Subject: Walking bull kit for our science range

Hello,

We sell science kits online to parents and primary schools. Our next one is a wooden bull that a child of eight or more builds and then walks across a desk by pumping a hand syringe. It should show how pressure in a line does work, without batteries. We expect to sell 50,000 a year and can pay about US$1.50 for a complete kit ex works.

The bull only has to walk forward. Each full pump, out and back, should move it at least 25 mm, with no more than 20 N from the thumb. The child should be able to hold the syringe 400 mm away from the bull. Some teachers will fill the line with water, and some children will press as hard as they can, say 50 N. Neither may break it.

Built up, it must go into a classroom tray: at most 240 mm long, 170 mm high and 70 mm wide, in any position of the legs. The unbuilt contents must fit a mailer of 250 x 180 x 40 mm inside and weigh no more than 100 g, or the postage goes up.

Most of our returns are for pieces snapped in the post, or for kits that went together wrongly and then wouldn't work. Please give the child as few chances as you can to fit something the wrong way round. Building should need no glue, and no tool beyond a small screwdriver. It has to be possible to take it apart again.

It will be sold in Europe, so EN 71-1 applies. Sharp points and edges are what our test house looks at first.

How it walks, what it is made from and who makes it are up to you.

Kind regards

**Design reasoning**

**What a pump has to do**

The bull must gain 25 mm per pump after all lost motion. The thumb gives 20 N in use and 50 N in abuse, perhaps on a line full of water. The mailer wants flat pieces, and the price wants few different ones.

**How a push and a pull become a step**

| Choice | Options | Decision |
|---|---|---|
| Walking | Sliding feet; rack turning the wheels; rear legs that swing, on one-way wheels | Feet that slip back as far as they go forward gain nothing. A rack needs 25 mm of travel, a guide and a pinion, and still a one-way clutch. Swinging legs need only the clutch. |
| Return | Spring; the syringe's own pull | A spring takes thumb force on every push. The syringe can pull, if its plunger is held both ways. |
| Medium | Water; air | Water answers directly but wets bare wood when the tube slips off. Air, with the structure sized for water. |
| Hand syringe | 5 ml; 20 ml | See below. |

A small syringe in the chest spreads and closes the rear legs. On the push the rear wheels lock and the body rolls forward. On the pull the front wheels lock and the rear ones roll up.

An easy step moves the leg plunger 19 mm. The wheelbase changes from 77.5 to 50.4 mm, which is 27 mm. The legs also swing 24 degrees, and the locked rear wheels roll with them: 14 x 0.42 = 6 mm. Together that is 33 mm, or six teeth of a 16-tooth ratchet on a 28 mm wheel. One tooth may be lost, 5.5 mm at the rim, which leaves 27.5 mm. Eight teeth could lose 11 mm and leave 22, which is too little. A step just short of six teeth can lose nearly one at the front and one at the rear, and also leave 22. But a full pump opens the wheelbase from 41 to 122 mm, and the roll of the locked wheels adds some 18, which leaves about 88 even then.

**Air that pushes and pulls**

The leg syringe has a 12 mm bore (113 mm²) and the hand syringe 19.05 mm (285 mm²). I estimate that the leg plunger needs 1.8 to 4 N, nearly all of it piston friction. 4 N is 35 kPa, or 10 N at the thumb before the hand piston's own friction.

About 675 mm of tube gives the reach. Its 3 mm bore holds the dead air to 4.8 ml. The tube is pushed on with the legs upright and the hand plunger at 8 ml, which shuts in 8 + 4.8 + 3.0 = 15.8 ml. By Boyle's law:

| Leg plunger out | 0 | 27 | 40 | 50.3 mm |
|---|---|---|---|---|
| Push, hand plunger home | – | 11.7 | 8.1 | 5.9 N |
| Pull, hand plunger right out | 4.6 | 5.3 | 5.6 | 5.8 N |

A 5 ml hand syringe set half out would push with only 1.3 N at 40 mm. So it is 20 ml.

With the legs upright the ram stands 40.6 mm from the hip, so 4 N gives 0.16 N·m. Nothing is geared, and the hips are plain holes on wire.

**Stopping the legs before they lock**

Pivot, hip and rear axle come into line at 125.1 mm of ram length, where the syringe could no longer fold the legs. A stop at 118.4 mm leaves 6.7 mm. It also keeps the plunger in its barrel.

50 N on water makes 50 / 285 x 113 = 20 N at this stop. A clamp tight enough to hold the barrel would squeeze the piston's track. Instead, two plywood holders, face to face, surround the barrel loosely and turn in the side plates. A cradle presses over the holders and the finger flange, and its end reaches across the mouth as the stop. Above the flange the cradle is 8.5 mm deep. 20 N on a 14 mm lever gives about 10 MPa there, against some 40 for plywood along the grain.

The thumb pad sits in the T-slots of two block plates on the rear axle, so the plunger pulls too. The axle is 2 mm wire. With 10 N at each plate, 21.8 mm from the leg, it sees 280 MPa.

**Wheels that lock backward**

Each wheel carries a ratchet, held by two screws. A pawl drops into it by its own weight, so there is no spring to lose. The tooth faces are radial, and their load passes within 1.2 mm of the pawl shaft's centre, so it hardly tends to lift the pawl.

**One sheet, one shaft, one sleeve**

The price decides this. All the wooden pieces come from 2.5 mm plywood, left bare. All five shafts are 60 mm long. One sleeve does every retaining job on them, and also covers the ends of the two front ones. A 4 mm sheet would add about 27 g to some 45 g of wood and break the 100 g limit.

| Pieces | Material | Process | What it asks of the shape |
|---|---|---|---|
| Side plates, legs, cross and rump plates, tail, holders, cradle, block plates, wheels, ratchets, pawls, spacers | plywood | laser-cut | flat outlines; tight slots 0.08 under the sheet, set to each batch |
| Shafts, 5 | stainless spring wire, 1.4310 | wire cut, chamfered, tumbled | plain, with no grooves |
| Sleeves, 24 | TPE | injection moulded | drafted both ways from the waist |
| Screws, 9 | steel | bought, 2.3 x 4.5, blunt | 1.8 mm pilot holes |
| Syringes, 20 and 5 ml | PP, rubber | bought | the 5 ml one with a plain mouth and a 57.5 mm barrel |
| Tube, 3 x 5.5 | silicone | bought | pushed over the Luer nozzles |

A router would need a cutter under 1.3 mm for the plunger's slot. The laser also needs no tooling. Some 1.2 million sleeves a year do pay for a mould.

**Where the tube runs**

The tube leaves the chest nozzle, arches over the neck and passes through the cross plate and out of the belly. The arch is the slack that lets the barrel tilt. The cross plate has a window on each side, so it works either way round.

**Building it, and taking it apart**

1. Screw the ratchets to the wheels, two sets for each side: the score shows on the right-hand sets, and lies against the wheel on the left-hand ones.
2. Put both holders, cradle, locking screw and block plates on the small syringe. Press the tail into the rump plate.
3. Stack the front wheels and pawls on the right side plate.
4. Stand the rump plate and the ram in it, and add the left plate. Slide the cross plate through both and press it down. Push a second sleeve over each end of the front shafts.
5. Fit the hip shaft and rear axle, stack the rear feet, and close them with the left leg.
6. Check that all four wheels lock backward. Push on the tube at 8 ml.

Each sleeve is pushed up to a slip of postcard, which leaves 0.2 mm of play. Everything is pressed, screwed or sleeved, so it comes apart in reverse. To reset the air, slip the tube off the hand syringe.

**Check against the brief**

| Target | Verdict |
|---|---|
| 25 mm a pump | Met by calculation: a full pump gives about 88 with two teeth lost; an easy step gives 33, or 27.5 with a tooth lost, but 22 at worst if cut short |
| 20 N thumb | To be tested: 10 N plus the hand piston's friction |
| 400 mm reach | Met: about 500 mm of tube beyond the belly |
| 50 N thumb, water | To be tested: a steady 20 N at the ram holds by calculation, and the snatch described below by estimate |
| 240 x 170 x 70 mm | Met for the bull itself: 215 long, 151 high with the legs spread, 60 wide; tube and hand syringe slip off and lie apart |
| Mailer | Met: side plates 160 x 137 in 250 x 180; both under the thickest item, 22 across the syringe flange, make 27 of 40 |
| 100 g | Not shown yet: an estimated 87 g leaves 13 for a leaflet and for thicker or denser wood; a whole kit must be weighed |
| No glue, small screwdriver, comes apart | Met by layout; whether a child's hands can work the press fits is to be tested |
| Few ways to fit a piece wrongly | Partly met: a ratchet or a pawl can still go on reversed, and step 6 shows it, but late, so each of them is scored on the face that looks to the bull's left; the second holder and the four covering sleeves on the front shafts can be forgotten, and are then left over |
| Nothing snapped in the post | To be tested: the wood packs flat, but the front legs and the tail are slender |
| EN 71-1 | Not met yet: shafts and screws are blunt; the front shafts stand 3.8 mm out of their retaining sleeves, where a bare end can hurt a child, so a second sleeve, 4 mm long, covers each of these four ends, and the test must show that it stays on when pulled; the other three shafts still end bare, 1.0 mm out of their sleeves, and the wood's corners at the hoofs and the tail's tip are unrounded: before the test, the shafts must be shortened to end within their sleeves, and the corners rounded |
| US$1.50 | Not costed; one sheet, one shaft, one sleeve, bought syringes and bare wood serve it, but quotes for 50,000 a year must settle it |

Weak spots, all still open:

- Legs held and let go under full pressure may snatch at an estimated 51 N. A single holder and block plates 19 mm wide would then come to 37 or 38 MPa, a catch 7 mm wide to about 26 across its face grain, and the axle to about 710, where C45 bends. So there are two holders, the block plates are 21 mm wide and the catch 10, and the shafts are stainless spring wire, which needs no plating that could make it brittle. The stiffer wood gives less, and may raise the snatch to 60 N. Holders and block plates then come to 22 or 23 MPa and the cradle above the flange to 31, against some 40; the catch to about 15, against perhaps 20 across the grain; and the axle to 840, while such wire yields only above 1000. This needs a test.
- The air charge must be set by the child. Anything from 7 to 9 ml works, and the leaflet must show it.
- The wheelbase shrinks to 41 mm with the legs right in, so tipping needs a sum of the weights and a test. If the bull tips, the stroke must end sooner.
- Spilt water can swell the bare wood and its joints. It needs a sealing coat, unless the client will do without water, which is still to be asked.
- The front legs narrow to about 5.4 mm, with only 4.3 of wood left at the pawl shaft's hole, and the tail to about 4, and these are what I would expect to snap first in rough hands. They must be widened, as card in the mailer would guard them only in the post.

design.py (build123d, millimetres) builds the pieces and their assembly, and ends with product, the parts list, where each made piece names the folder of its shop programs. Its other words: bodies: what moves as one, the first standing still; joins: how the copies of a body hold; joints: a tree, each at 0 in the pose drawn; holds_by: the pair that keeps a setting, or hand, or load; stops: copies that meet at the end of a range; loops: pins that close a linkage; followers: pushed along until they touch; rolls: how it runs on the floor; order: each copy with the way it comes from, and how far; show: about six seconds of the product at work; along: threaded on before the wire is fixed; tube: a soft hose that may be pinched shut; slings: cloth or cord fast to two bodies; in_place: wound, tied or threaded where it sits; yearly: how many are made in a year; spec: the ratings, loads, sizes and flows of such a product; aside: pushed off its place meanwhile; drives: what moves each axis.

FILE: design.py
"""Syringe-driven walking bull: a plywood science kit that shuffles forward on four ratchet wheels.

The bull faces -x. The origin lies on the floor under the front axle; places in the side view are (x, z).
"""
import math
from types import SimpleNamespace

from build123d import *


def polar(length, angle, start=(0, 0)):
    return start[0] + length * math.cos(math.radians(angle)), start[1] + length * math.sin(math.radians(angle))


def offset_from(start, place):
    return place[0] - start[0], place[1] - start[1]


# Sheet and fits
SHEET = 2.5  # bought as 2.4 to 2.6, and set to each batch as measured, so that the slots follow it
TIGHT = 0.08  # a fixed slot is so much under what it takes
SLOT = SHEET - TIGHT
SIDE_PLAY = 0.3  # between plies that turn or slide against each other
SLEEVE_PLAY = 0.2  # between a sleeve and the ply that it retains: each is pushed up to a slip of postcard
BODY_WIDTH = 44
INNER_WIDTH = BODY_WIDTH - 2 * SHEET
SIDES = (-1, 1)  # left and right
SIDE_Y = (BODY_WIDTH - SHEET) / 2

# Shafts, sleeves and screws
SHAFT_D, SHAFT_LENGTH, SHAFT_CHAMFER = 2, 60, 0.3
RUNNING_HOLE = 2.2
SLEEVE_D, SLEEVE_LENGTH, SLEEVE_EDGE, SLEEVE_LEAD_IN = 5, 4, 0.3, 0.5
SLEEVE_BORE = 1.8  # under the shaft by twice what the mould scatters
SLEEVE_DRAFT = 1
SCREW_D, SCREW_POINT, SCREW_TIP_D, SCREW_PITCH = 2.3, 0.4, 1.5, 0.8  # blunt, for the most thread in the wheel
SCREW_LENGTH = 4.5  # the tip stays 0.5 under the wheel's face, and under it still in the thinnest sheet with the head bedded 0.2
SCREW_HEAD_D, SCREW_HEAD_HEIGHT, SCREW_HEAD_EDGE = 4.4, 1.9, 1
RECESS_LENGTH, RECESS_WIDTH, RECESS_DEPTH = 2.4, 0.6, 1.2

# Wheels and ratchets
WHEEL_D = 28
RATCHET_D, TEETH, TOOTH_DEPTH = 23, 16, 1.5
TOOTH_ANGLE = 360 / TEETH
ROOT_R = RATCHET_D / 2 - TOOTH_DEPTH
SCREW_CIRCLE, SCREW_ANGLE = 16, TOOTH_ANGLE / 2  # each screw stands under the middle of a tooth, clear of the pawl
SCREW_PILOT = 1.8  # in both plies, which are pinched together while the screw goes in: the wheel alone would give it only two turns

# Axes
FRONT_AXLE = (0, WHEEL_D / 2)
REAR_AXLE = (77.5, WHEEL_D / 2)
HIP = (68.5, 78.5)
PIVOT = (8.5, 79.5)
PAWL_DISTANCE, FRONT_PAWL_ANGLE, REAR_PAWL_ANGLE = 21, 85.5, 77
FRONT_PAWL = polar(PAWL_DISTANCE, FRONT_PAWL_ANGLE, FRONT_AXLE)
REAR_PAWL = polar(PAWL_DISTANCE, REAR_PAWL_ANGLE, REAR_AXLE)
RAM_LENGTH = math.dist(PIVOT, REAR_AXLE)
RAM_ANGLE = math.degrees(math.atan2(REAR_AXLE[1] - PIVOT[1], REAR_AXLE[0] - PIVOT[0]))
RAM_OUT = 27  # how far the leg plunger stands out

# Pawl, about its shaft, as it lies on a front wheel
PAWL_HUB_D, SPACER_D = 6, 10
PAWL_SEAT_ANGLE = 146  # where on the ratchet its tip drops in
PAWL_KNEE, PAWL_CROOK, PAWL_THROAT = (-13.6, -5.3), (-10.2, -7.7), (-11.3, -10.8)
PAWL_FACE = 6.5  # its blunt end, which lies flat on the tooth's face
PAWL_GAP = 0.03
SCORE, SCORE_DEPTH = (5, 0.6), 0.3  # on the face of each ratchet and pawl that looks to the bull's left
RATCHET_SCORE_AT, PAWL_SCORE_AT, PAWL_SCORE_ANGLE = (0, 6), (-6.6, -3.6), 29
PAWL_RANGE = [-264, 0]  # a tooth lifts it by 4 degrees; a finger can throw it right over, onto the back of the ratchet

# Side plate: each run is a smooth curve from one corner to the next
SIDE_OUTLINE = {
    "face and horns": [
        (-73.7, 111.8), (-70, 113.1), (-66, 114.8), (-63, 116.6), (-61.3, 118.4), (-60, 120.8), (-58, 122.3), (-55.9, 122.9),
        (-55.1, 123.9), (-55.8, 126), (-57.7, 130), (-58.8, 134), (-58.9, 137.3), (-58.4, 139.2), (-57.4, 139.9), (-56.3, 139),
        (-54.2, 135), (-52.2, 131), (-50.9, 128.8), (-49.5, 128.3), (-46, 129.3), (-42, 130.6), (-38.2, 131.8), (-36.7, 133.4),
        (-37.3, 135.7), (-39.6, 138.9), (-42.6, 141.4), (-44.1, 142.7), (-44.4, 144), (-43.3, 144.7), (-39, 143.8), (-35, 141.9),
        (-31.3, 138.9), (-28.8, 135.2), (-28.3, 132), (-28.8, 129), (-29.1, 126.8), (-28.6, 125.6)],
    "ear": [(-28.6, 125.6), (-24.5, 126), (-21, 125.2), (-17.8, 123.7), (-16.9, 122.3), (-17.9, 120.5), (-20.5, 118.3), (-23.8, 116.3)],
    "back, rump and belly": [
        (-23.8, 116.3), (-20, 115.7), (-15, 113.7), (-8, 110.9), (0, 108.3), (10, 106), (20, 104.5), (32, 103.5), (44, 103.3),
        (54, 103.7), (61, 104.1), (67, 103.5), (73, 101.5), (79, 97.8), (83, 92.6), (84.8, 86), (84.9, 80),
        (83, 72), (78.5, 66), (71, 62.2),  # behind the haunch
        (64, 60.7), (54, 59.6), (40, 58.9), (24, 59.2), (5.7, 60.3)],
    "back of the leg and hoof": [
        (5.7, 60.3), (5.5, 54), (5.7, 48), (5.9, 43), (5.3, 39), (4.9, 35), (4.8, 31), (5.3, 27), (5.9, 23), (5.8, 20.3),
        (4.7, 18), (4.2, 15), (4.1, 11.7), (2.9, 9.2), (0, 8.1), (-3.5, 8.1), (-6.7, 9.2), (-7.9, 10.9)],
    "front of the leg, chest and jaw": [
        (-7.9, 10.9), (-5.2, 13.1), (-2.6, 15.6), (-1.2, 18.5), (-1, 22), (-0.5, 26), (-0.6, 30), (-1.4, 34), (-2.4, 39),
        (-3.8, 43.5), (-5.4, 49), (-6.8, 53.3), (-9, 56), (-13, 59.8), (-16.5, 64), (-19.3, 69), (-22, 74.3), (-26, 79),
        (-31, 85), (-36, 91.7), (-41, 96.8), (-46.5, 101.2), (-49.8, 102.6), (-53, 102.1), (-57, 101.8), (-61, 102.3), (-63.8, 102.6)],
    "chin": [(-63.8, 102.6), (-65.5, 101.3), (-68.5, 100.7), (-71.5, 101.7), (-73.3, 103.9)],
    "lip": [(-73.3, 103.9), (-74.5, 105), (-75, 107.3), (-74.7, 109.4), (-74, 110.3)],
    "nose": [(-74, 110.3), (-73.7, 111.8)],
}
EYE = [(-48.9, 118.3), (-48, 119.8), (-46.6, 120.3), (-45.1, 119.3), (-44.3, 117.7), (-45.3, 116.8), (-47.7, 116.9)]
NOSTRIL = {
    "inner": [(-68.8, 106.6), (-68, 107.5), (-68, 108.8)],
    "outer": [(-68, 108.8), (-66.5, 108.9), (-65.3, 107.8), (-66, 106.2), (-67.6, 105.8), (-68.8, 106.6)],
}
MUZZLE_LINE = [(-63.8, 114.8), (-59.6, 110.3), (-58.2, 103)]
MUZZLE_LINE_WIDTH, MUZZLE_LINE_DEPTH = 0.6, 0.3  # scored, as the laser cuts no through slit so narrow

# Cross plate: it slides freely through both slots, and only its notches are tight, which drop over the side plates
HOOK_SLOT_AT, HOOK_SLOT_ANGLE = (33.2, 92), 81
HOOK_HEIGHT, HOOK_DROP, HOOK_WIDTH, HOOK_CHAMFER = 16, 5, 3, 0.5
HOOK_SLOT, HOOK_LIFT = (HOOK_HEIGHT + SIDE_PLAY, SHEET + SIDE_PLAY), HOOK_DROP + SIDE_PLAY / 2
CROSS_PLATE_AT = polar(-HOOK_LIFT, HOOK_SLOT_ANGLE, HOOK_SLOT_AT)
TUBE_WINDOW, TUBE_WINDOW_Y = (10, 6.5), 13  # one on each side, so that the plate goes in either way round
ARCH_WIDTH, ARCH_HEIGHT, ARCH_CORNER = 14, 7, 1.5  # room for barrel and cradle when the legs are spread right out

# Rump plate and tail
RUMP_AT, RUMP_ANGLE, RUMP_PLATE_WIDTH = (76, 95), -35, 12
TAB = 5  # width of the tabs and the tail's tenon
TAB_LEAD_IN = 0.3
TENON_LENGTH = 2 * SHEET  # right through the plate, so that the tail jams under its own weight even in a slack mortise
TAIL_ROOT, TAIL_ROOT_WIDTH = polar(SHEET / 2, RUMP_ANGLE + 90, RUMP_AT), 7
TAIL_OUTLINE = {
    "top": [polar(-TAIL_ROOT_WIDTH / 2, RUMP_ANGLE, TAIL_ROOT), (80, 100.7), (88.5, 102.3), (97, 101.3), (105, 98), (113, 92.7), (119, 87), (123.4, 82)],
    "top of the tuft": [(123.4, 82), (130, 77.2), (135.6, 71), (139.2, 64), (139.9, 59), (139.4, 55.4)],
    "under the tuft": [(139.4, 55.4), (134, 56.7), (128.5, 60.7), (123.4, 67.5), (119.2, 76)],
    "underside": [(119.2, 76), (117.2, 81.5), (113, 87.3), (106, 92.4), (98, 95.2), (90, 95.7), (84, 95), polar(TAIL_ROOT_WIDTH / 2, RUMP_ANGLE, TAIL_ROOT)],
}

# Rear leg, in its place on the bull
LEG_OUTLINE = {
    "shin, haunch, hock and heel": [
        (77, 20), (76.8, 22.5), (77.5, 26), (78.5, 30), (78.8, 35), (77.8, 40), (75.5, 46), (72, 52), (67.5, 57.8), (63, 63),
        (58.8, 68), (55.9, 73), (54.8, 78.5), (56.1, 84), (60, 88.2), (65.5, 90.8), (72, 91.7), (77, 90.7), (81, 88), (83.6, 83.5),
        (84.9, 77.5), (84.3, 71.5), (82, 66.5), (80.2, 63), (79.8, 59), (80.8, 54.5), (83.5, 50), (86.6, 47), (87.6, 45),
        (86.9, 41), (86, 36), (85.3, 31), (85, 26), (84.5, 23), (82.9, 20.7), (82, 18.4), (81.9, 15), (81, 11.7), (78.5, 10.4), (74.6, 10.2)],
    "hoof": [(74.6, 10.2), (74.4, 12), (74.9, 15.5), (76.1, 18.3), (77, 20)],
}

# Cylinder holder, cradle and plunger block
PIVOT_HOLE, TRUNNION = 7.3, 4.8  # the trunnions of both holders, face to face, turn on their four outer corners
HOLDER_PLAY = 0.3  # the barrel slips into its bore with that play
HOLDER_ARM, HOLDER_SEAT, HOLDER_SHOULDER = 12, 24, 29  # its height at the side plates, in the cradle's notches and between the seats
SEAT_WIDTH, HOLDER_CORNER = 20, 1
CRADLE_SHOULDER = 3.3  # from the barrel's axis to the cradle's inner face, just clear of the tube
CRADLE_THROAT, CRADLE_BACK, CRADLE_WEB, CRADLE_CORNER = 13, 13, 6, 1.5  # between its jaws; axis to its back; round the nose and the notches
BRIDGE_HEIGHT, BRIDGE_WIDTH = 21, 10.5  # over the holder's upper notch, where the legs' pull on the catch bends the cradle most
CATCH_HEIGHT, CATCH_WIDTH, CATCH_TIP = 21, 10, 6  # the end of the cradle that reaches over the flange and across the mouth
CATCH_GAP, WING_PLAY = 0.7, 0.5  # to the plunger's rib, and over the flange's wing
LOCK_GAP, LOCK_HEIGHT = 0.1, 8.5  # a screw in the holder, whose head stands beside the cradle and keeps it on its seats
LOCK_AT = (CRADLE_SHOULDER + SHEET + LOCK_GAP + SCREW_HEAD_D / 2, LOCK_HEIGHT)
BLOCK_WIDTH, BLOCK_NOSE = 21, 4  # the nose reaches so far up the plunger from the middle of its pad
PAD_TO_AXLE = 5
PAD_SLOT_LENGTH, RIB_SLOT_WIDTH = 15, 1.3

# Syringes to ISO 7886-1; the nozzles are Luer slip cones to ISO 80369-7: 4 at the tip, 6% taper
LUER_TIP_D, LUER_TAPER, LUER_LENGTH, LUER_BORE = 4, 0.06, 8.5, 2
BARREL_FLOOR, BARREL_EDGE, FLANGE_THICKNESS, FLANGE_CORNER = 1, 0.8, 1.5, 4
BEAD_HEIGHT, BEAD_WIDTH, BEAD_FROM_MOUTH = 0.25, 1, 4  # the ring that keeps the hand plunger in; the leg barrel needs none
TICK_WIDTH, TICK_DEPTH, TICK_SHORT, TICK_LONG = 0.3, 0.15, 28, 60  # the last two in degrees, from the side opposite the nozzle
RIB, PAD_THICKNESS, HEAD_THICKNESS = 1, 1.4, 1.2
HEAD_PLAY, RIB_PLAY = 0.3, 0.9  # under the bore
SEAL_WIDTH, SEAL_SQUEEZE, PISTON_RELIEF = 1.8, 0.15, 0.25  # squeeze and relief on the radius
BUTTON_HEIGHT, BUTTON_NECK, BUTTON_LIP = 3.6, 2, 1  # the piston snaps over this button
# flange: over the wings, across the middle, across a wing's tip; seals: middle of each rib; stand_off: mouth to pad, when right in
HAND_SYRINGE = SimpleNamespace(
    ml=20, ticks=20, long_tick=5, bore=19.05, outside=20.8, length=89.5, nozzle_offset=6.5, flange=(30, 22, 9),
    piston=8, seals=(1.4, 4.8), stand_off=13, pad=18.5, neck=12, neck_length=16, notch=25, bead=True)
LEG_SYRINGE = SimpleNamespace(
    ml=5, ticks=10, long_tick=2, bore=12, outside=13.8, length=57.5, nozzle_offset=0, flange=(24, 16, 9),
    piston=6, seals=(1.2, 4.4), stand_off=13, pad=14, neck=8, neck_length=9, notch=17, bead=False)
NECK_TAPER, NOTCH_WIDTH, NOTCH_DEPTH = 9, 5, 3.5  # the ribs narrow toward the pad, and have a break-off notch
HAND_AT, HAND_HEADING, HAND_ROLL, HAND_TILT = (-2.5, -51.3), -6, 33, 0.95  # how the hand syringe lies on its nose and its flange
HAND_STROKE = HAND_SYRINGE.length - BEAD_FROM_MOUTH - BEAD_WIDTH / 2 - HAND_SYRINGE.piston - HEAD_THICKNESS  # floor to bead
RAM_STROKE = LEG_SYRINGE.length - LEG_SYRINGE.piston - HEAD_THICKNESS  # floor to the cradle's catch
CHARGE_ML = 8  # the tick at which the hand plunger stands, with the legs upright, while the tube is pushed on

# Tube
TUBE_D, TUBE_BORE = 5.5, 3  # a narrow bore leaves little dead air
TUBE_GRIP = 8  # how far it is pushed on each nozzle
TUBE_BEND, LEG_LEAD, HAND_LEAD = 15, 18, 13.5  # its tightest bend, and how far beyond each nozzle its first corner lies
TUBE_WAY = [  # corners: x, y, z, radius
    (-12, 5, 123.5, TUBE_BEND), (15, 12, 122.5, 22),  # arch over the neck
    (30.5, TUBE_WINDOW_Y, 87.5, 25), (74, 11, 54, 40),  # through the cross plate and out of the belly
    (96, 10, 24, 20), (99, 44, 12, 17),  # behind the rear pawl shaft
    (38, 64, 11, 80), (-32, 110, TUBE_D / 2, 90), (-110, 126, TUBE_D / 2, 26),  # along the far side
    (-107, 62, TUBE_D / 2, 100), (-88, 8, TUBE_D / 2, 100), (-73, -50, TUBE_D / 2, 32),  # round the front
]


def face_within(runs):
    """A face bounded by the runs, closed by a straight line if they don't meet."""
    runs = list(runs.values())
    with BuildSketch() as sketch:
        with BuildLine():
            for run in runs:
                Spline(*run) if len(run) > 2 else Line(*run)
            if runs[-1][-1] != runs[0][0]:
                Line(runs[-1][-1], runs[0][0])
        make_face()
    face = sketch.face()
    return face if face.normal_at().Z > 0 else -face


def make_side_plate():
    outline, nostril = face_within(SIDE_OUTLINE), face_within(NOSTRIL)
    with BuildPart() as plate:
        with BuildSketch():
            add(outline)
            add(nostril, mode=Mode.SUBTRACT)
            with BuildLine():
                Spline(*EYE, periodic=True)
            make_face(mode=Mode.SUBTRACT)
            with Locations(FRONT_AXLE, FRONT_PAWL, HIP):
                Circle(RUNNING_HOLE / 2, mode=Mode.SUBTRACT)
            with Locations(PIVOT):
                Circle(PIVOT_HOLE / 2, mode=Mode.SUBTRACT)
            with Locations(HOOK_SLOT_AT):
                Rectangle(*HOOK_SLOT, rotation=HOOK_SLOT_ANGLE, mode=Mode.SUBTRACT)
            with Locations(RUMP_AT):
                Rectangle(TAB - TIGHT, SLOT, rotation=RUMP_ANGLE, mode=Mode.SUBTRACT)
        extrude(amount=SHEET)
        with BuildSketch(Plane.XY.offset(SHEET)):
            SlotArc(Edge.make_three_point_arc(*MUZZLE_LINE), MUZZLE_LINE_WIDTH)
        extrude(amount=-MUZZLE_LINE_DEPTH, mode=Mode.SUBTRACT)
    return plate.part


def make_rear_leg():
    outline = face_within({name: [offset_from(HIP, point) for point in run] for name, run in LEG_OUTLINE.items()})
    with BuildPart() as leg:
        with BuildSketch():
            add(outline)
            with Locations((0, 0), offset_from(HIP, REAR_PAWL), offset_from(HIP, REAR_AXLE)):
                Circle(RUNNING_HOLE / 2, mode=Mode.SUBTRACT)
        extrude(amount=SHEET)
    return leg.part


def make_tail():
    outline = face_within({name: [offset_from(TAIL_ROOT, point) for point in run] for name, run in TAIL_OUTLINE.items()})
    with BuildPart() as tail:
        with BuildSketch() as sketch:
            Rectangle(TAB, TENON_LENGTH, rotation=RUMP_ANGLE, align=(Align.CENTER, Align.MAX))
            chamfer(sketch.vertices().sort_by(Axis.X)[:1] + sketch.vertices().sort_by(Axis.Y)[:1], TAB_LEAD_IN)
            add(outline)
        extrude(amount=SHEET)
    return tail.part


def make_cross_plate():
    with BuildPart() as plate:
        with BuildSketch() as sketch:
            Rectangle(BODY_WIDTH + 2 * HOOK_WIDTH, HOOK_HEIGHT)
            chamfer(sketch.vertices().group_by(Axis.Y)[-1], HOOK_CHAMFER)
            with Locations(*[(side * SIDE_Y, -HOOK_HEIGHT / 2) for side in SIDES]):
                Rectangle(SLOT, 2 * HOOK_DROP, mode=Mode.SUBTRACT)
            chamfer(sketch.vertices().group_by(Axis.Y)[0], TAB_LEAD_IN)
            with Locations(*[(side * TUBE_WINDOW_Y, 0) for side in SIDES]):
                SlotOverall(*TUBE_WINDOW, rotation=90, mode=Mode.SUBTRACT)
            with Locations((0, -HOOK_HEIGHT / 2)):
                RectangleRounded(ARCH_WIDTH, 2 * ARCH_HEIGHT, ARCH_CORNER, mode=Mode.SUBTRACT)
        extrude(amount=SHEET)
    return plate.part


def make_rump_plate():
    with BuildPart() as plate:
        with BuildSketch() as sketch:
            Rectangle(INNER_WIDTH, RUMP_PLATE_WIDTH)
            Rectangle(BODY_WIDTH, TAB)
            ends = sketch.vertices().group_by(Axis.X)
            chamfer(ends[0] + ends[-1], TAB_LEAD_IN)
            Rectangle(SLOT, TAB - TIGHT, mode=Mode.SUBTRACT)  # mortise for the tail
        extrude(amount=SHEET)
    return plate.part


def make_cylinder_holder():
    """One of two, face to face, and alike all four ways round. The cradle passes over an arm, up the ramps and onto the seats, as far as the shoulders."""
    ramp = (HOLDER_SEAT - HOLDER_ARM) / 2
    with BuildPart() as holder:
        with BuildSketch() as sketch:
            Rectangle(SEAT_WIDTH + 2 * ramp, HOLDER_SEAT)
            chamfer(sketch.vertices(), ramp)
            RectangleRounded(2 * CRADLE_SHOULDER, HOLDER_SHOULDER, HOLDER_CORNER)
            RectangleRounded(INNER_WIDTH - 2 * SIDE_PLAY, HOLDER_ARM, HOLDER_CORNER)
            Rectangle(BODY_WIDTH, TRUNNION)
            ends = sketch.vertices().group_by(Axis.X)
            chamfer(ends[0] + ends[-1], TAB_LEAD_IN)
            Circle((LEG_SYRINGE.outside + HOLDER_PLAY) / 2, mode=Mode.SUBTRACT)
            with GridLocations(2 * LOCK_AT[0], 2 * LOCK_AT[1], 2, 2):
                Circle(SCREW_PILOT / 2, mode=Mode.SUBTRACT)
        extrude(amount=SHEET)
    return holder.part


def make_cylinder_cradle():
    """About the pivot, with x along the barrel and the face grain. Its notches take both holders and the flange's wing, and it shuts
    the barrel in from nose to mouth. The catch across the mouth stops the plunger's head, and with it the legs."""
    mouth = LEG_BARREL_START + LEG_SYRINGE.length
    nose, wing = LEG_BARREL_START - BARREL_FLOOR - SIDE_PLAY, mouth - FLANGE_THICKNESS
    throat, jaw, over_seat, tip = CRADLE_THROAT / 2, SHEET + CRADLE_WEB, HOLDER_SEAT / 2 + CRADLE_WEB, RIB / 2 + CATCH_GAP
    front, bridge, ramp, rise = nose - CRADLE_WEB, BRIDGE_WIDTH / 2, BRIDGE_HEIGHT - CRADLE_BACK, CATCH_HEIGHT - CRADLE_BACK
    outside = [
        (jaw, -over_seat), (-jaw, -over_seat), (front, -throat), (front, CRADLE_BACK),
        (-bridge, BRIDGE_HEIGHT), (bridge, BRIDGE_HEIGHT), (bridge + ramp, CRADLE_BACK),
        (wing - CRADLE_WEB - rise, CRADLE_BACK), (wing - CRADLE_WEB, CATCH_HEIGHT), (mouth, CATCH_HEIGHT), (mouth + CATCH_WIDTH, CRADLE_BACK), (mouth + CATCH_TIP, tip)]
    inside = [(mouth - TIGHT / 2, tip), (mouth - TIGHT / 2, throat), (nose, throat), (nose, -throat), (jaw, -throat)]
    with BuildPart() as cradle:
        with BuildSketch() as sketch:
            Polygon(*reversed(outside + inside), align=None)
            fillet([sketch.vertices().sort_by_distance(corner)[0] for corner in outside], CRADLE_CORNER)
            Rectangle(2 * SHEET - TIGHT, HOLDER_SEAT, mode=Mode.SUBTRACT)
            with Locations((wing + FLANGE_THICKNESS / 2, 0)):
                SlotOverall(LEG_SYRINGE.flange[0] + 2 * WING_PLAY, FLANGE_THICKNESS - TIGHT, rotation=90, mode=Mode.SUBTRACT)
            lips = [(wing, throat), *[(x * (SHEET - TIGHT / 2), y * throat) for x in SIDES for y in SIDES]]
            chamfer([sketch.vertices().sort_by_distance(corner)[0] for corner in lips], TAB_LEAD_IN)
        extrude(amount=SHEET)
    return cradle.part


def make_plunger_block():
    """One of two cheeks on the rear axle. Its T-slot takes a rib and the thumb pad, so that the plunger pulls as well as pushes."""
    toward_nose = (Align.MAX, Align.CENTER)
    with BuildPart() as block:
        with BuildSketch():
            Circle(BLOCK_WIDTH / 2)
            Rectangle(PAD_TO_AXLE + BLOCK_NOSE, BLOCK_WIDTH, align=toward_nose)
            with Locations((-PAD_TO_AXLE - BLOCK_NOSE, 0)):
                Rectangle(BLOCK_WIDTH, BLOCK_WIDTH, align=toward_nose, mode=Mode.SUBTRACT)  # the disc would shut the rib's slot
            Circle(RUNNING_HOLE / 2, mode=Mode.SUBTRACT)
            with Locations((-PAD_TO_AXLE, 0)):
                Rectangle(PAD_THICKNESS - TIGHT, PAD_SLOT_LENGTH, mode=Mode.SUBTRACT)
                Rectangle(BLOCK_NOSE, RIB_SLOT_WIDTH, align=toward_nose, mode=Mode.SUBTRACT)
        extrude(amount=SHEET)
    return block.part


def make_wheel():
    with BuildPart() as wheel:
        with BuildSketch():
            Circle(WHEEL_D / 2)
            Circle(RUNNING_HOLE / 2, mode=Mode.SUBTRACT)
            with PolarLocations(SCREW_CIRCLE / 2, 2, SCREW_ANGLE):
                Circle(SCREW_PILOT / 2, mode=Mode.SUBTRACT)
        extrude(amount=SHEET)
    return wheel.part


def make_ratchet():
    """Radial faces look clockwise: the wheel can only turn anticlockwise, which is forward."""
    with BuildPart() as ratchet:
        with BuildSketch():
            Polygon(*[polar(r, k * TOOTH_ANGLE) for k in range(TEETH) for r in (ROOT_R, RATCHET_D / 2)], align=None)
            Circle(RUNNING_HOLE / 2, mode=Mode.SUBTRACT)
            with PolarLocations(SCREW_CIRCLE / 2, 2, SCREW_ANGLE):
                Circle(SCREW_PILOT / 2, mode=Mode.SUBTRACT)
        extrude(amount=SHEET)
        with BuildSketch(Plane.XY.offset(SHEET)):
            with Locations(RATCHET_SCORE_AT):
                SlotOverall(*SCORE)
        extrude(amount=-SCORE_DEPTH, mode=Mode.SUBTRACT)
    return ratchet.part


def make_pawl():
    """It hangs ahead of its shaft, so that its weight drops it into the teeth."""
    axle, hub = offset_from(FRONT_PAWL, FRONT_AXLE), PAWL_HUB_D / 2
    tip = polar(PAWL_GAP, PAWL_SEAT_ANGLE - 90, polar(ROOT_R + PAWL_GAP, PAWL_SEAT_ANGLE, axle))
    heel = polar(PAWL_FACE, PAWL_SEAT_ANGLE, tip)

    def tangent(point, side):
        return polar(hub, math.degrees(math.atan2(point[1], point[0]) + side * math.acos(hub / math.hypot(*point))))

    back, belly = tangent(PAWL_KNEE, -1), tangent(PAWL_CROOK, 1)
    with BuildPart() as pawl:
        with BuildSketch():
            with BuildLine():
                Polyline(back, PAWL_KNEE, heel, tip, PAWL_THROAT, PAWL_CROOK, belly)
                ThreePointArc(belly, (hub, 0), back)
            make_face()
            Circle(RUNNING_HOLE / 2, mode=Mode.SUBTRACT)
        extrude(amount=SHEET)
        with BuildSketch(Plane.XY.offset(SHEET)):
            with Locations(PAWL_SCORE_AT):
                SlotOverall(*SCORE, rotation=PAWL_SCORE_ANGLE)
        extrude(amount=-SCORE_DEPTH, mode=Mode.SUBTRACT)
    return pawl.part


def make_pawl_spacer():
    with BuildPart() as spacer:
        with BuildSketch():
            Circle(SPACER_D / 2)
            Circle(RUNNING_HOLE / 2, mode=Mode.SUBTRACT)
        extrude(amount=SHEET)
    return spacer.part


def make_shaft():
    with BuildPart() as shaft:
        Cylinder(SHAFT_D / 2, SHAFT_LENGTH)
        chamfer(shaft.edges().filter_by(GeomType.CIRCLE), SHAFT_CHAMFER)
    return shaft.part


def make_sleeve():
    """Alike at both ends, so that it goes on either way round; the mould parts at its waist."""
    half, bore, waist = SLEEVE_LENGTH / 2, SLEEVE_BORE / 2, SLEEVE_D / 2
    end = waist - half * math.tan(math.radians(SLEEVE_DRAFT))
    with BuildPart() as sleeve:
        with BuildSketch(Plane.XZ) as section:
            Polygon((bore, -half), (end, -half), (waist, 0), (end, half), (bore, half), align=None)
            inner, outer, _ = section.vertices().group_by(Axis.X)
            fillet(outer, SLEEVE_EDGE)
            chamfer(section.vertices().group_by(Axis.X)[0], SLEEVE_LEAD_IN)
        revolve(axis=Axis.Z)
    return sleeve.part


def make_screw():
    with BuildPart() as screw:
        with BuildSketch(Plane.XZ) as section:
            Polygon((0, -SCREW_LENGTH), (SCREW_TIP_D / 2, -SCREW_LENGTH), (SCREW_D / 2, SCREW_POINT - SCREW_LENGTH), (SCREW_D / 2, 0),
                    (SCREW_HEAD_D / 2, 0), (SCREW_HEAD_D / 2, SCREW_HEAD_HEIGHT), (0, SCREW_HEAD_HEIGHT), align=None)
            fillet(section.vertices().group_by(Axis.Y)[-1].sort_by(Axis.X)[-1], SCREW_HEAD_EDGE)
        revolve(axis=Axis.Z)
        with BuildSketch(Plane.XY.offset(SCREW_HEAD_HEIGHT)):
            Rectangle(RECESS_LENGTH, RECESS_WIDTH)
            Rectangle(RECESS_WIDTH, RECESS_LENGTH)
        extrude(amount=-RECESS_DEPTH, mode=Mode.SUBTRACT)
    return screw.part


def travel_for(size, ml):
    return 1000 * ml / (math.pi * size.bore**2 / 4)


def barrel_of(size):
    """Along z from the floor of the bore to the mouth. The wings lie along y, and the nozzle is set off toward +x."""
    bore, outside, bead = size.bore / 2, size.outside / 2, size.length - BEAD_FROM_MOUTH
    span, middle, tip = (s / 2 for s in size.flange)
    ring = [(bore, bead + BEAD_WIDTH / 2), (bore - BEAD_HEIGHT, bead), (bore - BEAD_HEIGHT, bead - BEAD_WIDTH / 2), (bore, bead - BEAD_WIDTH / 2)]
    tick_pitch = travel_for(size, size.ml / size.ticks)
    with BuildPart() as barrel:
        with BuildSketch(Plane.XY.offset(size.length)) as flange:
            Polygon((-tip, -span), (tip, -span), (middle, -middle / 3), (middle, middle / 3), (tip, span), (-tip, span),
                    (-middle, middle / 3), (-middle, -middle / 3), align=None)
            fillet(flange.vertices(), FLANGE_CORNER)
            Circle(bore, mode=Mode.SUBTRACT)
        extrude(amount=-FLANGE_THICKNESS)
        with BuildSketch(Plane.XZ) as wall:
            Polygon((0, -BARREL_FLOOR), (outside, -BARREL_FLOOR), (outside, size.length), (bore, size.length),
                    *(ring if size.bead else []), (bore, 0), (0, 0), align=None)
            fillet(wall.vertices().group_by(Axis.Y)[0].sort_by(Axis.X)[-1], BARREL_EDGE)
        revolve(axis=Axis.Z)
        with Locations((size.nozzle_offset, 0, -BARREL_FLOOR - LUER_LENGTH)):
            upward = (Align.CENTER, Align.CENTER, Align.MIN)
            Cone(LUER_TIP_D / 2, (LUER_TIP_D + LUER_TAPER * LUER_LENGTH) / 2, LUER_LENGTH, align=upward)
            Cylinder(LUER_BORE / 2, LUER_LENGTH + BARREL_FLOOR, align=upward, mode=Mode.SUBTRACT)
        for every, arc in ((1, TICK_SHORT), (size.long_tick, TICK_LONG)):
            with BuildSketch(Plane.XZ.rotated((0, 0, 180 - arc))):
                with Locations(*[(outside, k * tick_pitch) for k in range(every, size.ticks + 1, every)]):
                    Rectangle(2 * TICK_DEPTH, TICK_WIDTH)
            revolve(axis=Axis.Z, revolution_arc=arc, mode=Mode.SUBTRACT)
    return barrel.part


def button_of(size):
    """Half section of the button on the plunger's head."""
    neck, head = size.bore / 4, size.piston
    return [(0, head - BUTTON_HEIGHT), (neck + BUTTON_LIP, head - BUTTON_HEIGHT), (neck + BUTTON_LIP, head - BUTTON_NECK), (neck, head - BUTTON_NECK), (neck, head)]


def plunger_of(size):
    """As it stands in the barrel when it is right in."""
    head, pad = size.piston + HEAD_THICKNESS, size.length + size.stand_off
    disc, rib, neck = (size.bore - HEAD_PLAY) / 2, (size.bore - RIB_PLAY) / 2, pad - size.neck_length
    notch = [(rib, size.notch - NOTCH_WIDTH / 2), (rib - NOTCH_DEPTH, size.notch), (rib, size.notch + NOTCH_WIDTH / 2)]
    edge = [(rib, head), *notch, (rib, neck - NECK_TAPER), (size.neck / 2, neck), (size.neck / 2, pad)]
    with BuildPart() as plunger:
        with BuildSketch(Plane.XZ):
            Polygon(*button_of(size), (disc, size.piston), (disc, head), (0, head), align=None)
        revolve(axis=Axis.Z)
        for plane in (Plane.XZ, Plane.YZ):
            with BuildSketch(plane):
                Polygon(*edge, *[(-r, z) for r, z in reversed(edge)], align=None)
            extrude(amount=RIB / 2, both=True)
        with BuildSketch(Plane.XY.offset(pad)):
            Circle(size.pad / 2)
        extrude(amount=PAD_THICKNESS)
    return plunger.part


def piston_of(size):
    """Two sealing ribs, drawn at their free size."""
    body, crest = size.bore / 2 - PISTON_RELIEF, size.bore / 2 + SEAL_SQUEEZE
    with BuildPart() as piston:
        with BuildSketch(Plane.XZ):
            with BuildLine():
                last = (body, 0)
                Polyline((body, size.piston), *reversed(button_of(size)), (0, 0), last)
                for z in size.seals:
                    Line(last, (body, z - SEAL_WIDTH / 2))
                    last = (body, z + SEAL_WIDTH / 2)
                    ThreePointArc((body, z - SEAL_WIDTH / 2), (crest, z), last)
                Line(last, (body, size.piston))
            make_face()
        revolve(axis=Axis.Z)
    return piston.part


def make_hand_barrel():
    return barrel_of(HAND_SYRINGE)


def make_hand_plunger():
    return plunger_of(HAND_SYRINGE)


def make_hand_piston():
    return piston_of(HAND_SYRINGE)


def make_leg_barrel():
    return barrel_of(LEG_SYRINGE)


def make_leg_plunger():
    return plunger_of(LEG_SYRINGE)


def make_leg_piston():
    return piston_of(LEG_SYRINGE)


def at(place, y=0):
    return place[0], y, place[1]


def upright(place, y, turn=0):
    """A flat piece parallel to the side plates, with the middle of its sheet at y."""
    return Pos(at(place, y + SHEET / 2)) * Rot(90, 0, 0) * Rot(0, 0, turn)


def across(place, angle):
    """A flat piece from side to side; its y points along the angle, and the middle of its sheet passes through the place."""
    return Location(Plane(at(place), x_dir=(0, 1, 0), z_dir=at(polar(1, angle - 90)))) * Pos(0, 0, -SHEET / 2)


def on_shaft(place, y=0):
    return Pos(at(place, y)) * Rot(90, 0, 0)


def on_ram(distance):
    """On the cylinder's axis, so far from the pivot; z points to the rear axle."""
    return Location(Plane(at(polar(distance, RAM_ANGLE, PIVOT)), x_dir=(0, 1, 0), z_dir=at(polar(1, RAM_ANGLE))))


# Places of the syringes
LEG_PLUNGER_START = RAM_LENGTH - PAD_TO_AXLE - PAD_THICKNESS / 2 - LEG_SYRINGE.stand_off - LEG_SYRINGE.length
LEG_BARREL_START = LEG_PLUNGER_START - RAM_OUT
LEG_PLUNGER_PLACE, LEG_BARREL_PLACE = on_ram(LEG_PLUNGER_START), on_ram(LEG_BARREL_START)
HAND_PLACE = Pos(*HAND_AT, HAND_SYRINGE.outside / 2) * Rot(0, 0, HAND_HEADING) * Rot(0, 90 - HAND_TILT, 0) * Rot(0, 0, 180 + HAND_ROLL)


def nozzle_tip(place, size):
    """z points out of the nozzle."""
    return Plane(place * Pos(size.nozzle_offset, 0, -BARREL_FLOOR - LUER_LENGTH) * Rot(180, 0, 0))


def make_tube():
    """As it lies. Each end follows the taper of its nozzle, and is drawn as much too narrow as it is stretched at the tip."""
    first, last = ends = nozzle_tip(LEG_BARREL_PLACE, LEG_SYRINGE), nozzle_tip(HAND_PLACE, HAND_SYRINGE)
    inner, outer, swell = TUBE_BORE / 2, TUBE_D / 2, LUER_TAPER * TUBE_GRIP / 2
    corners = [first.offset(LEG_LEAD).origin, *[corner[:3] for corner in TUBE_WAY], last.offset(HAND_LEAD).origin]
    with BuildPart() as tube:
        with BuildLine() as way:
            FilletPolyline(first.origin, *corners, last.origin, radius=[TUBE_BEND, *[corner[3] for corner in TUBE_WAY], 3 * TUBE_BEND])
        with BuildSketch(first):
            Circle(outer)
            Circle(inner, mode=Mode.SUBTRACT)
        sweep(path=way.line)
        for end in ends:
            with BuildSketch(Plane(end.origin, x_dir=end.x_dir, z_dir=-end.y_dir)):
                Polygon((inner + swell, -TUBE_GRIP), (outer + swell, -TUBE_GRIP), (outer, 0), (inner, 0), align=None)
            revolve(axis=Axis(end.origin, end.z_dir))
    return tube.part


# The stack across the bull: the middle of each ply, from the centre line
LEG_Y = SIDE_Y + SHEET + SIDE_PLAY
BLOCK_Y = (RIB + SHEET) / 2
CRADLE_Y = CRADLE_SHOULDER + SHEET / 2
TO_WHEEL = SHEET + SIDE_PLAY  # inward from a leg; the spacer lies in the wheel's plane
TO_RATCHET = TO_WHEEL + SHEET
TO_PAWL = TO_RATCHET + SLEEVE_PLAY  # just clear of the wheel's face
TO_SLEEVE = (SHEET + SLEEVE_LENGTH) / 2 + SLEEVE_PLAY
TO_BLOCK_SLEEVE = BLOCK_Y + TO_SLEEVE  # a sleeve beside each cheek keeps it on the thumb pad


def foot_at(name, side, tooth):
    """Where one foot's wheel and pawl lie. The pawl has dropped behind that tooth, counted from a screw."""
    on, axle, pawl, angle, leg = {
        "front": ("frame", FRONT_AXLE, FRONT_PAWL, FRONT_PAWL_ANGLE, SIDE_Y),
        "rear": ("rear legs", REAR_AXLE, REAR_PAWL, REAR_PAWL_ANGLE, LEG_Y),
    }[name]
    lean = angle - FRONT_PAWL_ANGLE
    return SimpleNamespace(name=f"{name} {'left' if side < 0 else 'right'}", side=side, on=on, axle=axle, pawl=pawl, leg=leg,
                           lean=lean, turn=PAWL_SEAT_ANGLE + lean - tooth * TOOTH_ANGLE)


FEET = [foot_at("front", -1, 2), foot_at("front", 1, 5), foot_at("rear", -1, 6), foot_at("rear", 1, 1)]


def screw_place(foot, half_turn):
    place = polar(SCREW_CIRCLE / 2, foot.turn + SCREW_ANGLE + half_turn, foot.axle)
    return Pos(at(place, foot.side * (foot.leg - TO_RATCHET - SHEET / 2))) * Rot(90 * foot.side, 0, 0)

if __name__ == "__main__":
    side_plate, rear_leg, holder, block = make_side_plate(), make_rear_leg(), make_cylinder_holder(), make_plunger_block()
    wheel, ratchet, pawl, spacer = make_wheel(), make_ratchet(), make_pawl(), make_pawl_spacer()
    shaft, sleeve, screw = make_shaft(), make_sleeve(), make_screw()
    sleeve_places = [on_shaft(place, f.side * y) for f in FEET for place, ply in ((f.axle, TO_RATCHET), (f.pawl, TO_PAWL))
                     for y in (f.leg - ply - TO_SLEEVE, f.leg + TO_SLEEVE)]
    assembly = Compound(children=[
        *[upright((0, 0), side * SIDE_Y) * side_plate for side in SIDES],  # Side plate
        across(CROSS_PLATE_AT, HOOK_SLOT_ANGLE) * make_cross_plate(),  # Cross plate-1
        across(RUMP_AT, RUMP_ANGLE) * make_rump_plate(),  # Rump plate-1
        upright(TAIL_ROOT, 0) * make_tail(),  # Tail-1
        *[upright(HIP, side * LEG_Y) * rear_leg for side in SIDES],  # Rear leg
        *[across(polar(side * SHEET / 2, RAM_ANGLE, PIVOT), RAM_ANGLE + 90) * holder for side in SIDES],  # Cylinder holder
        upright(PIVOT, CRADLE_Y, RAM_ANGLE) * make_cylinder_cradle(),  # Cylinder cradle-1
        *[upright(REAR_AXLE, side * BLOCK_Y, RAM_ANGLE) * block for side in SIDES],  # Plunger block
        *[upright(f.axle, f.side * (f.leg - TO_WHEEL), f.turn) * wheel for f in FEET],  # Wheel
        *[upright(f.axle, f.side * (f.leg - TO_RATCHET), f.turn) * ratchet for f in FEET],  # Ratchet
        *[screw_place(f, half_turn) * screw for f in FEET for half_turn in (0, 180)],  # Screw
        on_ram(SHEET) * Pos(LOCK_AT) * screw,  # Screw-9
        *[upright(f.pawl, f.side * (f.leg - TO_WHEEL), f.turn) * spacer for f in FEET],  # Pawl spacer
        *[upright(f.pawl, f.side * (f.leg - TO_PAWL), f.lean) * pawl for f in FEET],  # Pawl
        *[on_shaft(place) * shaft for place in (FRONT_AXLE, FRONT_PAWL, REAR_AXLE, REAR_PAWL, HIP)],  # Shaft
        *[place * sleeve for place in sleeve_places],  # Sleeve
        *[on_shaft(HIP, side * (LEG_Y + TO_SLEEVE)) * sleeve for side in SIDES],  # Sleeve
        *[on_shaft(REAR_AXLE, side * TO_BLOCK_SLEEVE) * sleeve for side in SIDES],  # Sleeve
        *[on_shaft(place, side * (SIDE_Y + TO_SLEEVE + SLEEVE_LENGTH)) * sleeve for place in (FRONT_AXLE, FRONT_PAWL) for side in SIDES],  # Sleeve
        LEG_BARREL_PLACE * make_leg_barrel(),  # Leg barrel-1
        LEG_PLUNGER_PLACE * make_leg_plunger(),  # Leg plunger-1
        LEG_PLUNGER_PLACE * make_leg_piston(),  # Leg piston-1
        HAND_PLACE * make_hand_barrel(),  # Hand barrel-1
        HAND_PLACE * make_hand_plunger(),  # Hand plunger-1
        HAND_PLACE * make_hand_piston(),  # Hand piston-1
        make_tube(),  # Tube-1
    ])


def copies(name, *numbers):
    return [f"{name}-{n}" for n in numbers]


def hinge(name, on, place, y=0, **more):
    """Positive turns are anticlockwise in the side view: the wheels roll forward, the rear legs swing back."""
    return {"name": name, "type": "hinge", "on": on, "moves": name, "at": at(place, y), "axis": [0, -1, 0], **more}


def swings(stroke):
    """Degrees that the hip and the cylinder turn when the leg plunger moves out by the stroke."""
    frame, leg = math.dist(PIVOT, HIP), math.dist(HIP, REAR_AXLE)

    def corner(a, b, opposite):
        return math.degrees(math.acos((a**2 + b**2 - opposite**2) / (2 * a * b)))

    return (corner(frame, leg, RAM_LENGTH + stroke) - corner(frame, leg, RAM_LENGTH),
            corner(frame, RAM_LENGTH, leg) - corner(frame, RAM_LENGTH + stroke, leg))


def put(names, way, travel=30, **more):
    return {"put": names, "from": list(way), "travel": travel, **more}


def wheel_set(n):
    inboard = (0, -FEET[n - 1].side, 0)
    return {"group": f"wheel set {n}", "steps": [
        {"put": [f"Wheel-{n}"]}, put([f"Ratchet-{n}"], inboard, 10), put(copies("Screw", 2 * n - 1, 2 * n), inboard, 10)]}


def thread_on(way, *names):
    """One after the other, over the free end of a shaft that is already in its place."""
    return [put([name], way, SHAFT_LENGTH) for name in names]


def pawl_step(n):
    """A pawl goes on standing up, and is let fall into its ratchet."""
    return put([f"Pawl-{n}"], LEFT, SHAFT_LENGTH, turn={"at": at(FEET[n - 1].pawl), "axis": RIGHT, "angle": 90})


def feet_steps(left, right, leg):
    """A pair of feet, stacked on the axle and the right leg; the left leg closes the stack later.
    The axle has the left foot's number, and the pawl shaft the right one's."""
    axle, pawls = copies("Sleeve", *SLEEVES_ON[left]), copies("Sleeve", *SLEEVES_ON[right])
    return [
        *thread_on(RIGHT, axle[2], f"@wheel set {right}", leg, axle[3], f"Shaft-{right}", pawls[3]),
        *thread_on(LEFT, axle[0], f"@wheel set {left}", f"Pawl spacer-{right}"),
        pawl_step(right), *thread_on(LEFT, pawls[2], pawls[0]), pawl_step(left), *thread_on(LEFT, f"Pawl spacer-{left}"),
    ]


def left_caps(*shafts):
    return thread_on(LEFT, *[f"Sleeve-{SLEEVES_ON[k][1]}" for k in shafts])


def walking_step(n):
    """Pull: the front pawls hold, and the rear wheels roll up. Push: the rear pawls hold, and the body rolls on."""
    turn = n * STEP_TEETH * TOOTH_ANGLE
    pulled, pushed = (travel_for(HAND_SYRINGE, ml) for ml in STEP_ML)
    return [
        {"move": {"hand plunger": pulled, "leg plunger": -STEP_STROKE, "rear left wheel": turn, "rear right wheel": turn}, "seconds": 1},
        {"move": {"hand plunger": pushed, "leg plunger": 0, "roll": math.radians(turn) * WHEEL_D / 2}, "seconds": 1},
    ]


LEFT, RIGHT, FRONT = (0, -1, 0), (0, 1, 0), (-1, 0, 0)
RAM_WAY, HAND_WAY = at(polar(1, RAM_ANGLE)), tuple(Plane(HAND_PLACE).z_dir)
UP_THE_RAM = at(polar(-1, RAM_ANGLE))
RAM_RANGE = [-RAM_OUT, RAM_STROKE - RAM_OUT]
HIP_RANGE, CYLINDER_RANGE = zip(*map(swings, RAM_RANGE))
STEP_STROKE, STEP_TEETH = 19, 6  # an easy step of 33: so far the leg plunger moves, and so many teeth pass
STEP_ML = (15.5, 5)  # the hand plunger at the end of its pull and of its push, against 2.9 N at the leg piston
AT_CHARGE = tuple(Vector(HAND_WAY) * travel_for(HAND_SYRINGE, CHARGE_ML))
SLEEVES_ON = {1: (1, 2, 5, 6, 21, 22), 2: (3, 4, 7, 8, 23, 24), 3: (9, 10, 13, 14, 19, 20), 4: (11, 12, 15, 16), 5: (17, 18)}  # by shaft: inner and outer, left then right, then those over the front shafts' ends or at the block
PLYWOOD_PIECES = ("Side plate", "Cross plate", "Rump plate", "Tail", "Rear leg", "Cylinder holder", "Cylinder cradle", "Plunger block",
                  "Wheel", "Ratchet", "Pawl", "Pawl spacer")
HAND_UNIT, LEG_UNIT = "syringe 20 ml, ISO 7886-1, eccentric Luer slip", "syringe 5 ml as air cylinder, bore 12, plain mouth, ISO 7886-1, Luer slip"

product = {
    "name": "Syringe-driven walking bull, plywood toy kit",
    "yearly": 50000,
    "pieces": {
        **{name: {"folder": name.lower().replace(" ", "_"), "material": "plywood", "finish": "plywood"} for name in PLYWOOD_PIECES},
        "Shaft": {"folder": "shaft", "material": "stainless steel", "finish": "steel"},  # hard-drawn spring wire, 1.4310
        "Sleeve": {"folder": "sleeve", "material": "TPE", "finish": "#ff7a1e plastic"},  # a soft polyolefin, to bear 11% of stretch
        "Screw": {"bought": "self-tapping screw PB 2.3 x 4.5, pan head, cross recess, blunt end", "material": "steel", "finish": "zinc steel", "grams": 0.3,
                  "threads": [{"male": True, "d": SCREW_D, "pitch": -SCREW_PITCH, "from": [0, 0, 0], "to": [0, 0, -SCREW_LENGTH]}]},
        "Hand barrel": {"bought": HAND_UNIT, "material": "PP", "finish": "clear", "grams": 5.3},
        "Hand plunger": {"bought": HAND_UNIT, "material": "PP", "finish": "#ececee plastic", "grams": 3.7},
        "Hand piston": {"bought": HAND_UNIT, "material": "rubber", "finish": "black rubber", "grams": 2},
        "Leg barrel": {"bought": LEG_UNIT, "material": "PP", "finish": "clear", "grams": 2.5},
        "Leg plunger": {"bought": LEG_UNIT, "material": "PP", "finish": "#ececee plastic", "grams": 1.7},
        "Leg piston": {"bought": LEG_UNIT, "material": "rubber", "finish": "black rubber", "grams": 0.6},
        "Tube": {"bought": "silicone tube 3 x 5.5", "material": "silicone", "finish": "clear", "grams": 13, "tube": TUBE_D},
    },
    # Shafts and pawl spacers float in their running holes, and are counted with the legs that carry them
    # The hand barrel lies free on the floor or in a hand, tied to the bull by the tube alone, and is counted with the frame
    "bodies": {
        "frame": copies("Side plate", 1, 2),
        "rear legs": [*copies("Rear leg", 1, 2), *copies("Shaft", 3, 4), *copies("Sleeve", *SLEEVES_ON[3], *SLEEVES_ON[4]), *copies("Pawl spacer", 3, 4)],
        "cylinder": [*copies("Cylinder holder", 1, 2), "Cylinder cradle-1", "Screw-9", "Leg barrel-1"],
        "leg plunger": ["Leg plunger-1", "Leg piston-1", *copies("Plunger block", 1, 2)],
        "hand plunger": ["Hand plunger-1", "Hand piston-1"],
        **{f"{f.name} wheel": [f"Wheel-{n}", f"Ratchet-{n}", *copies("Screw", 2 * n - 1, 2 * n)] for n, f in enumerate(FEET, 1)},
        **{f"{f.name} pawl": [f"Pawl-{n}"] for n, f in enumerate(FEET, 1)},
    },
    "joins": [
        *[[plate, side, "press"] for plate in ("Cross plate-1", "Rump plate-1") for side in copies("Side plate", 1, 2)],
        ["Tail-1", "Rump plate-1", "press"],
        *[["Cylinder cradle-1", held, "press"] for held in ("Cylinder holder-1", "Cylinder holder-2", "Leg barrel-1")],
        *[[cheek, "Leg plunger-1", "press"] for cheek in copies("Plunger block", 1, 2)],
        *[[f"Sleeve-{n}", f"Shaft-{k}", "press"] for k, numbers in SLEEVES_ON.items() for n in numbers],
        ["Tube-1", "Hand barrel-1", "press"],
        ["Tube-1", "Leg barrel-1", "press"],
    ],
    "joints": [
        hinge("cylinder", "frame", PIVOT, range=CYLINDER_RANGE),
        {"name": "leg plunger", "type": "slide", "on": "cylinder", "moves": "leg plunger", "at": at(PIVOT), "axis": RAM_WAY, "range": RAM_RANGE},
        hinge("hip", "frame", HIP, moves="rear legs", range=HIP_RANGE),
        {"name": "hand plunger", "type": "slide", "on": "frame", "moves": "hand plunger", "at": tuple(HAND_PLACE.position), "axis": HAND_WAY, "range": [0, HAND_STROKE],
         "holds_by": ["Hand piston-1", "Hand barrel-1"]},
        *[hinge(f"{f.name} wheel", f.on, f.axle, f.side * (f.leg - TO_WHEEL)) for f in FEET],
        *[hinge(f"{f.name} pawl", f.on, f.pawl, f.side * (f.leg - TO_PAWL), range=PAWL_RANGE) for f in FEET],
    ],
    "loops": [{"between": ["leg plunger", "rear legs"], "at": at(REAR_AXLE), "axis": [0, 1, 0]}],
    "followers": [{"joint": f"{f.name} pawl", "between": [f"Pawl-{n}", f"Ratchet-{n}"], "toward": 1} for n, f in enumerate(FEET, 1)],
    "stops": [
        {"joint": "leg plunger", "at": -RAM_OUT, "between": ["Leg piston-1", "Leg barrel-1"]},
        {"joint": "leg plunger", "at": RAM_STROKE - RAM_OUT, "between": ["Leg plunger-1", "Cylinder cradle-1"]},
        {"joint": "hip", "at": HIP_RANGE[1], "between": ["Leg plunger-1", "Cylinder cradle-1"]},  # through block and rear axle
        {"joint": "hand plunger", "at": 0, "between": ["Hand piston-1", "Hand barrel-1"]},
        {"joint": "hand plunger", "at": HAND_STROKE, "between": ["Hand plunger-1", "Hand barrel-1"]},
    ],
    "slings": [["Tube-1", "frame", "cylinder"]],
    # Nothing is electric. The hand is the supply: hand plunger, air in the tube, leg piston, block, rear axle, legs, ratchets.
    # Charge: the tube is pushed on last, with the legs upright and the hand plunger at 8 ml (7 to 9 will do). That shuts in 15.8 ml, 4.8 of it in the tube.
    # As drawn, with the hand plunger right in, the toy is put away with that charge let out; it is set anew by slipping the tube off the hand nozzle.
    # 10 N on the 19.05 bore makes 35 kPa, which is 4 N on the 12 bore, and 20 N twice that, for as long as the hand plunger has travel left:
    #   leg plunger out, mm            0    27    40    50.3
    #   push, hand plunger home, N     -  11.7   8.1     5.9
    #   pull, hand plunger out, N    4.6   5.3   5.6     5.8
    # Walking takes 0.3 N of this, and the leg piston's own friction an estimated 1.5 to 3.7 N, so the whole stroke is driven both ways.
    # Charged at 20 ml by mistake, or with too much water, a thumb's 50 N puts 20 N on the cradle's catch, which holds the legs 6.7 short of dead centre.
    "drives": [{"joint": "leg plunger", "by": ["Leg barrel-1", "Leg plunger-1"], "rated": 4, "peak": 8, "speed": 60}],
    "rolls": {"along": FRONT, "wheels": [[f"{f.name} wheel", f"Wheel-{n}"] for n, f in enumerate(FEET[:2], 1)]},
    "order": [
        *[wheel_set(n) for n in (1, 2, 3, 4)],
        {"group": "ram", "steps": [
            {"put": ["Leg barrel-1", "Leg plunger-1", "Leg piston-1"]},
            *[put([holder], UP_THE_RAM) for holder in copies("Cylinder holder", 2, 1)], put(["Cylinder cradle-1"], RIGHT), put(["Screw-9"], RAM_WAY, 10),
            put(["Plunger block-1"], LEFT, 15), put(["Plunger block-2"], RIGHT, 15)]},
        {"group": "rump", "steps": [{"put": ["Rump plate-1"]}, put(["Tail-1"], at(polar(1, RUMP_ANGLE + 90)), 10)]},
        {"put": ["Shaft-1"]},
        *feet_steps(1, 2, "Side plate-2"),
        put(["@rump"], LEFT, 10), put(["@ram"], LEFT, 10), put(["Side plate-1"], LEFT, 15),
        {"put": ["Cross plate-1"], "path": [at(polar(HOOK_LIFT, HOOK_SLOT_ANGLE)), (0, -SHAFT_LENGTH, 0)]},
        *left_caps(1, 2),
        *thread_on(LEFT, "Sleeve-21", "Sleeve-23"), *thread_on(RIGHT, "Sleeve-22", "Sleeve-24"),  # over the ends of the front shafts
        put(["Shaft-5"], LEFT, SHAFT_LENGTH), put(["Shaft-3"], LEFT, SHAFT_LENGTH),
        *thread_on(LEFT, "Sleeve-19"), *thread_on(RIGHT, "Sleeve-20"),
        *feet_steps(3, 4, "Rear leg-2"),
        *thread_on(RIGHT, "Sleeve-18"), *thread_on(LEFT, "Rear leg-1", "Sleeve-17"),
        *left_caps(3, 4),
        put(["Hand barrel-1", "Hand plunger-1", "Hand piston-1"], HAND_WAY, 15),
        {"put": ["Tube-1"], "in_place": "threaded", "aside": {"Hand plunger-1": AT_CHARGE, "Hand piston-1": AT_CHARGE}},  # shuts in the charge
    ],
    "show": [move for n in (1, 2, 3) for move in walking_step(n)],
    "spec": {
        "grams": 87,
        "size": [None, None, 150],
        "use": "toy",
        # The first 35 of the stroke swing the hip 45 degrees, on a lever of 35 or more; there the air pushes with 8 N, which leaves 4 after the piston's friction
        "work": [{"drive": "leg plunger", "by": "fluid", "out": "hip", "travel": 40, "newtons": 140, "rated": 4}],
        "loads": [{"joint": "leg plunger", "newtons": 20}],  # against its stops, when overfilled
        "flows": [{"of": "air", "bar": 0.7, "bore": LUER_BORE, "in": tuple(nozzle_tip(HAND_PLACE, HAND_SYRINGE).offset(-LUER_LENGTH).origin),
                   "out": tuple(nozzle_tip(LEG_BARREL_PLACE, LEG_SYRINGE).offset(-LUER_LENGTH - RAM_OUT / 2).origin)}],
    },
}
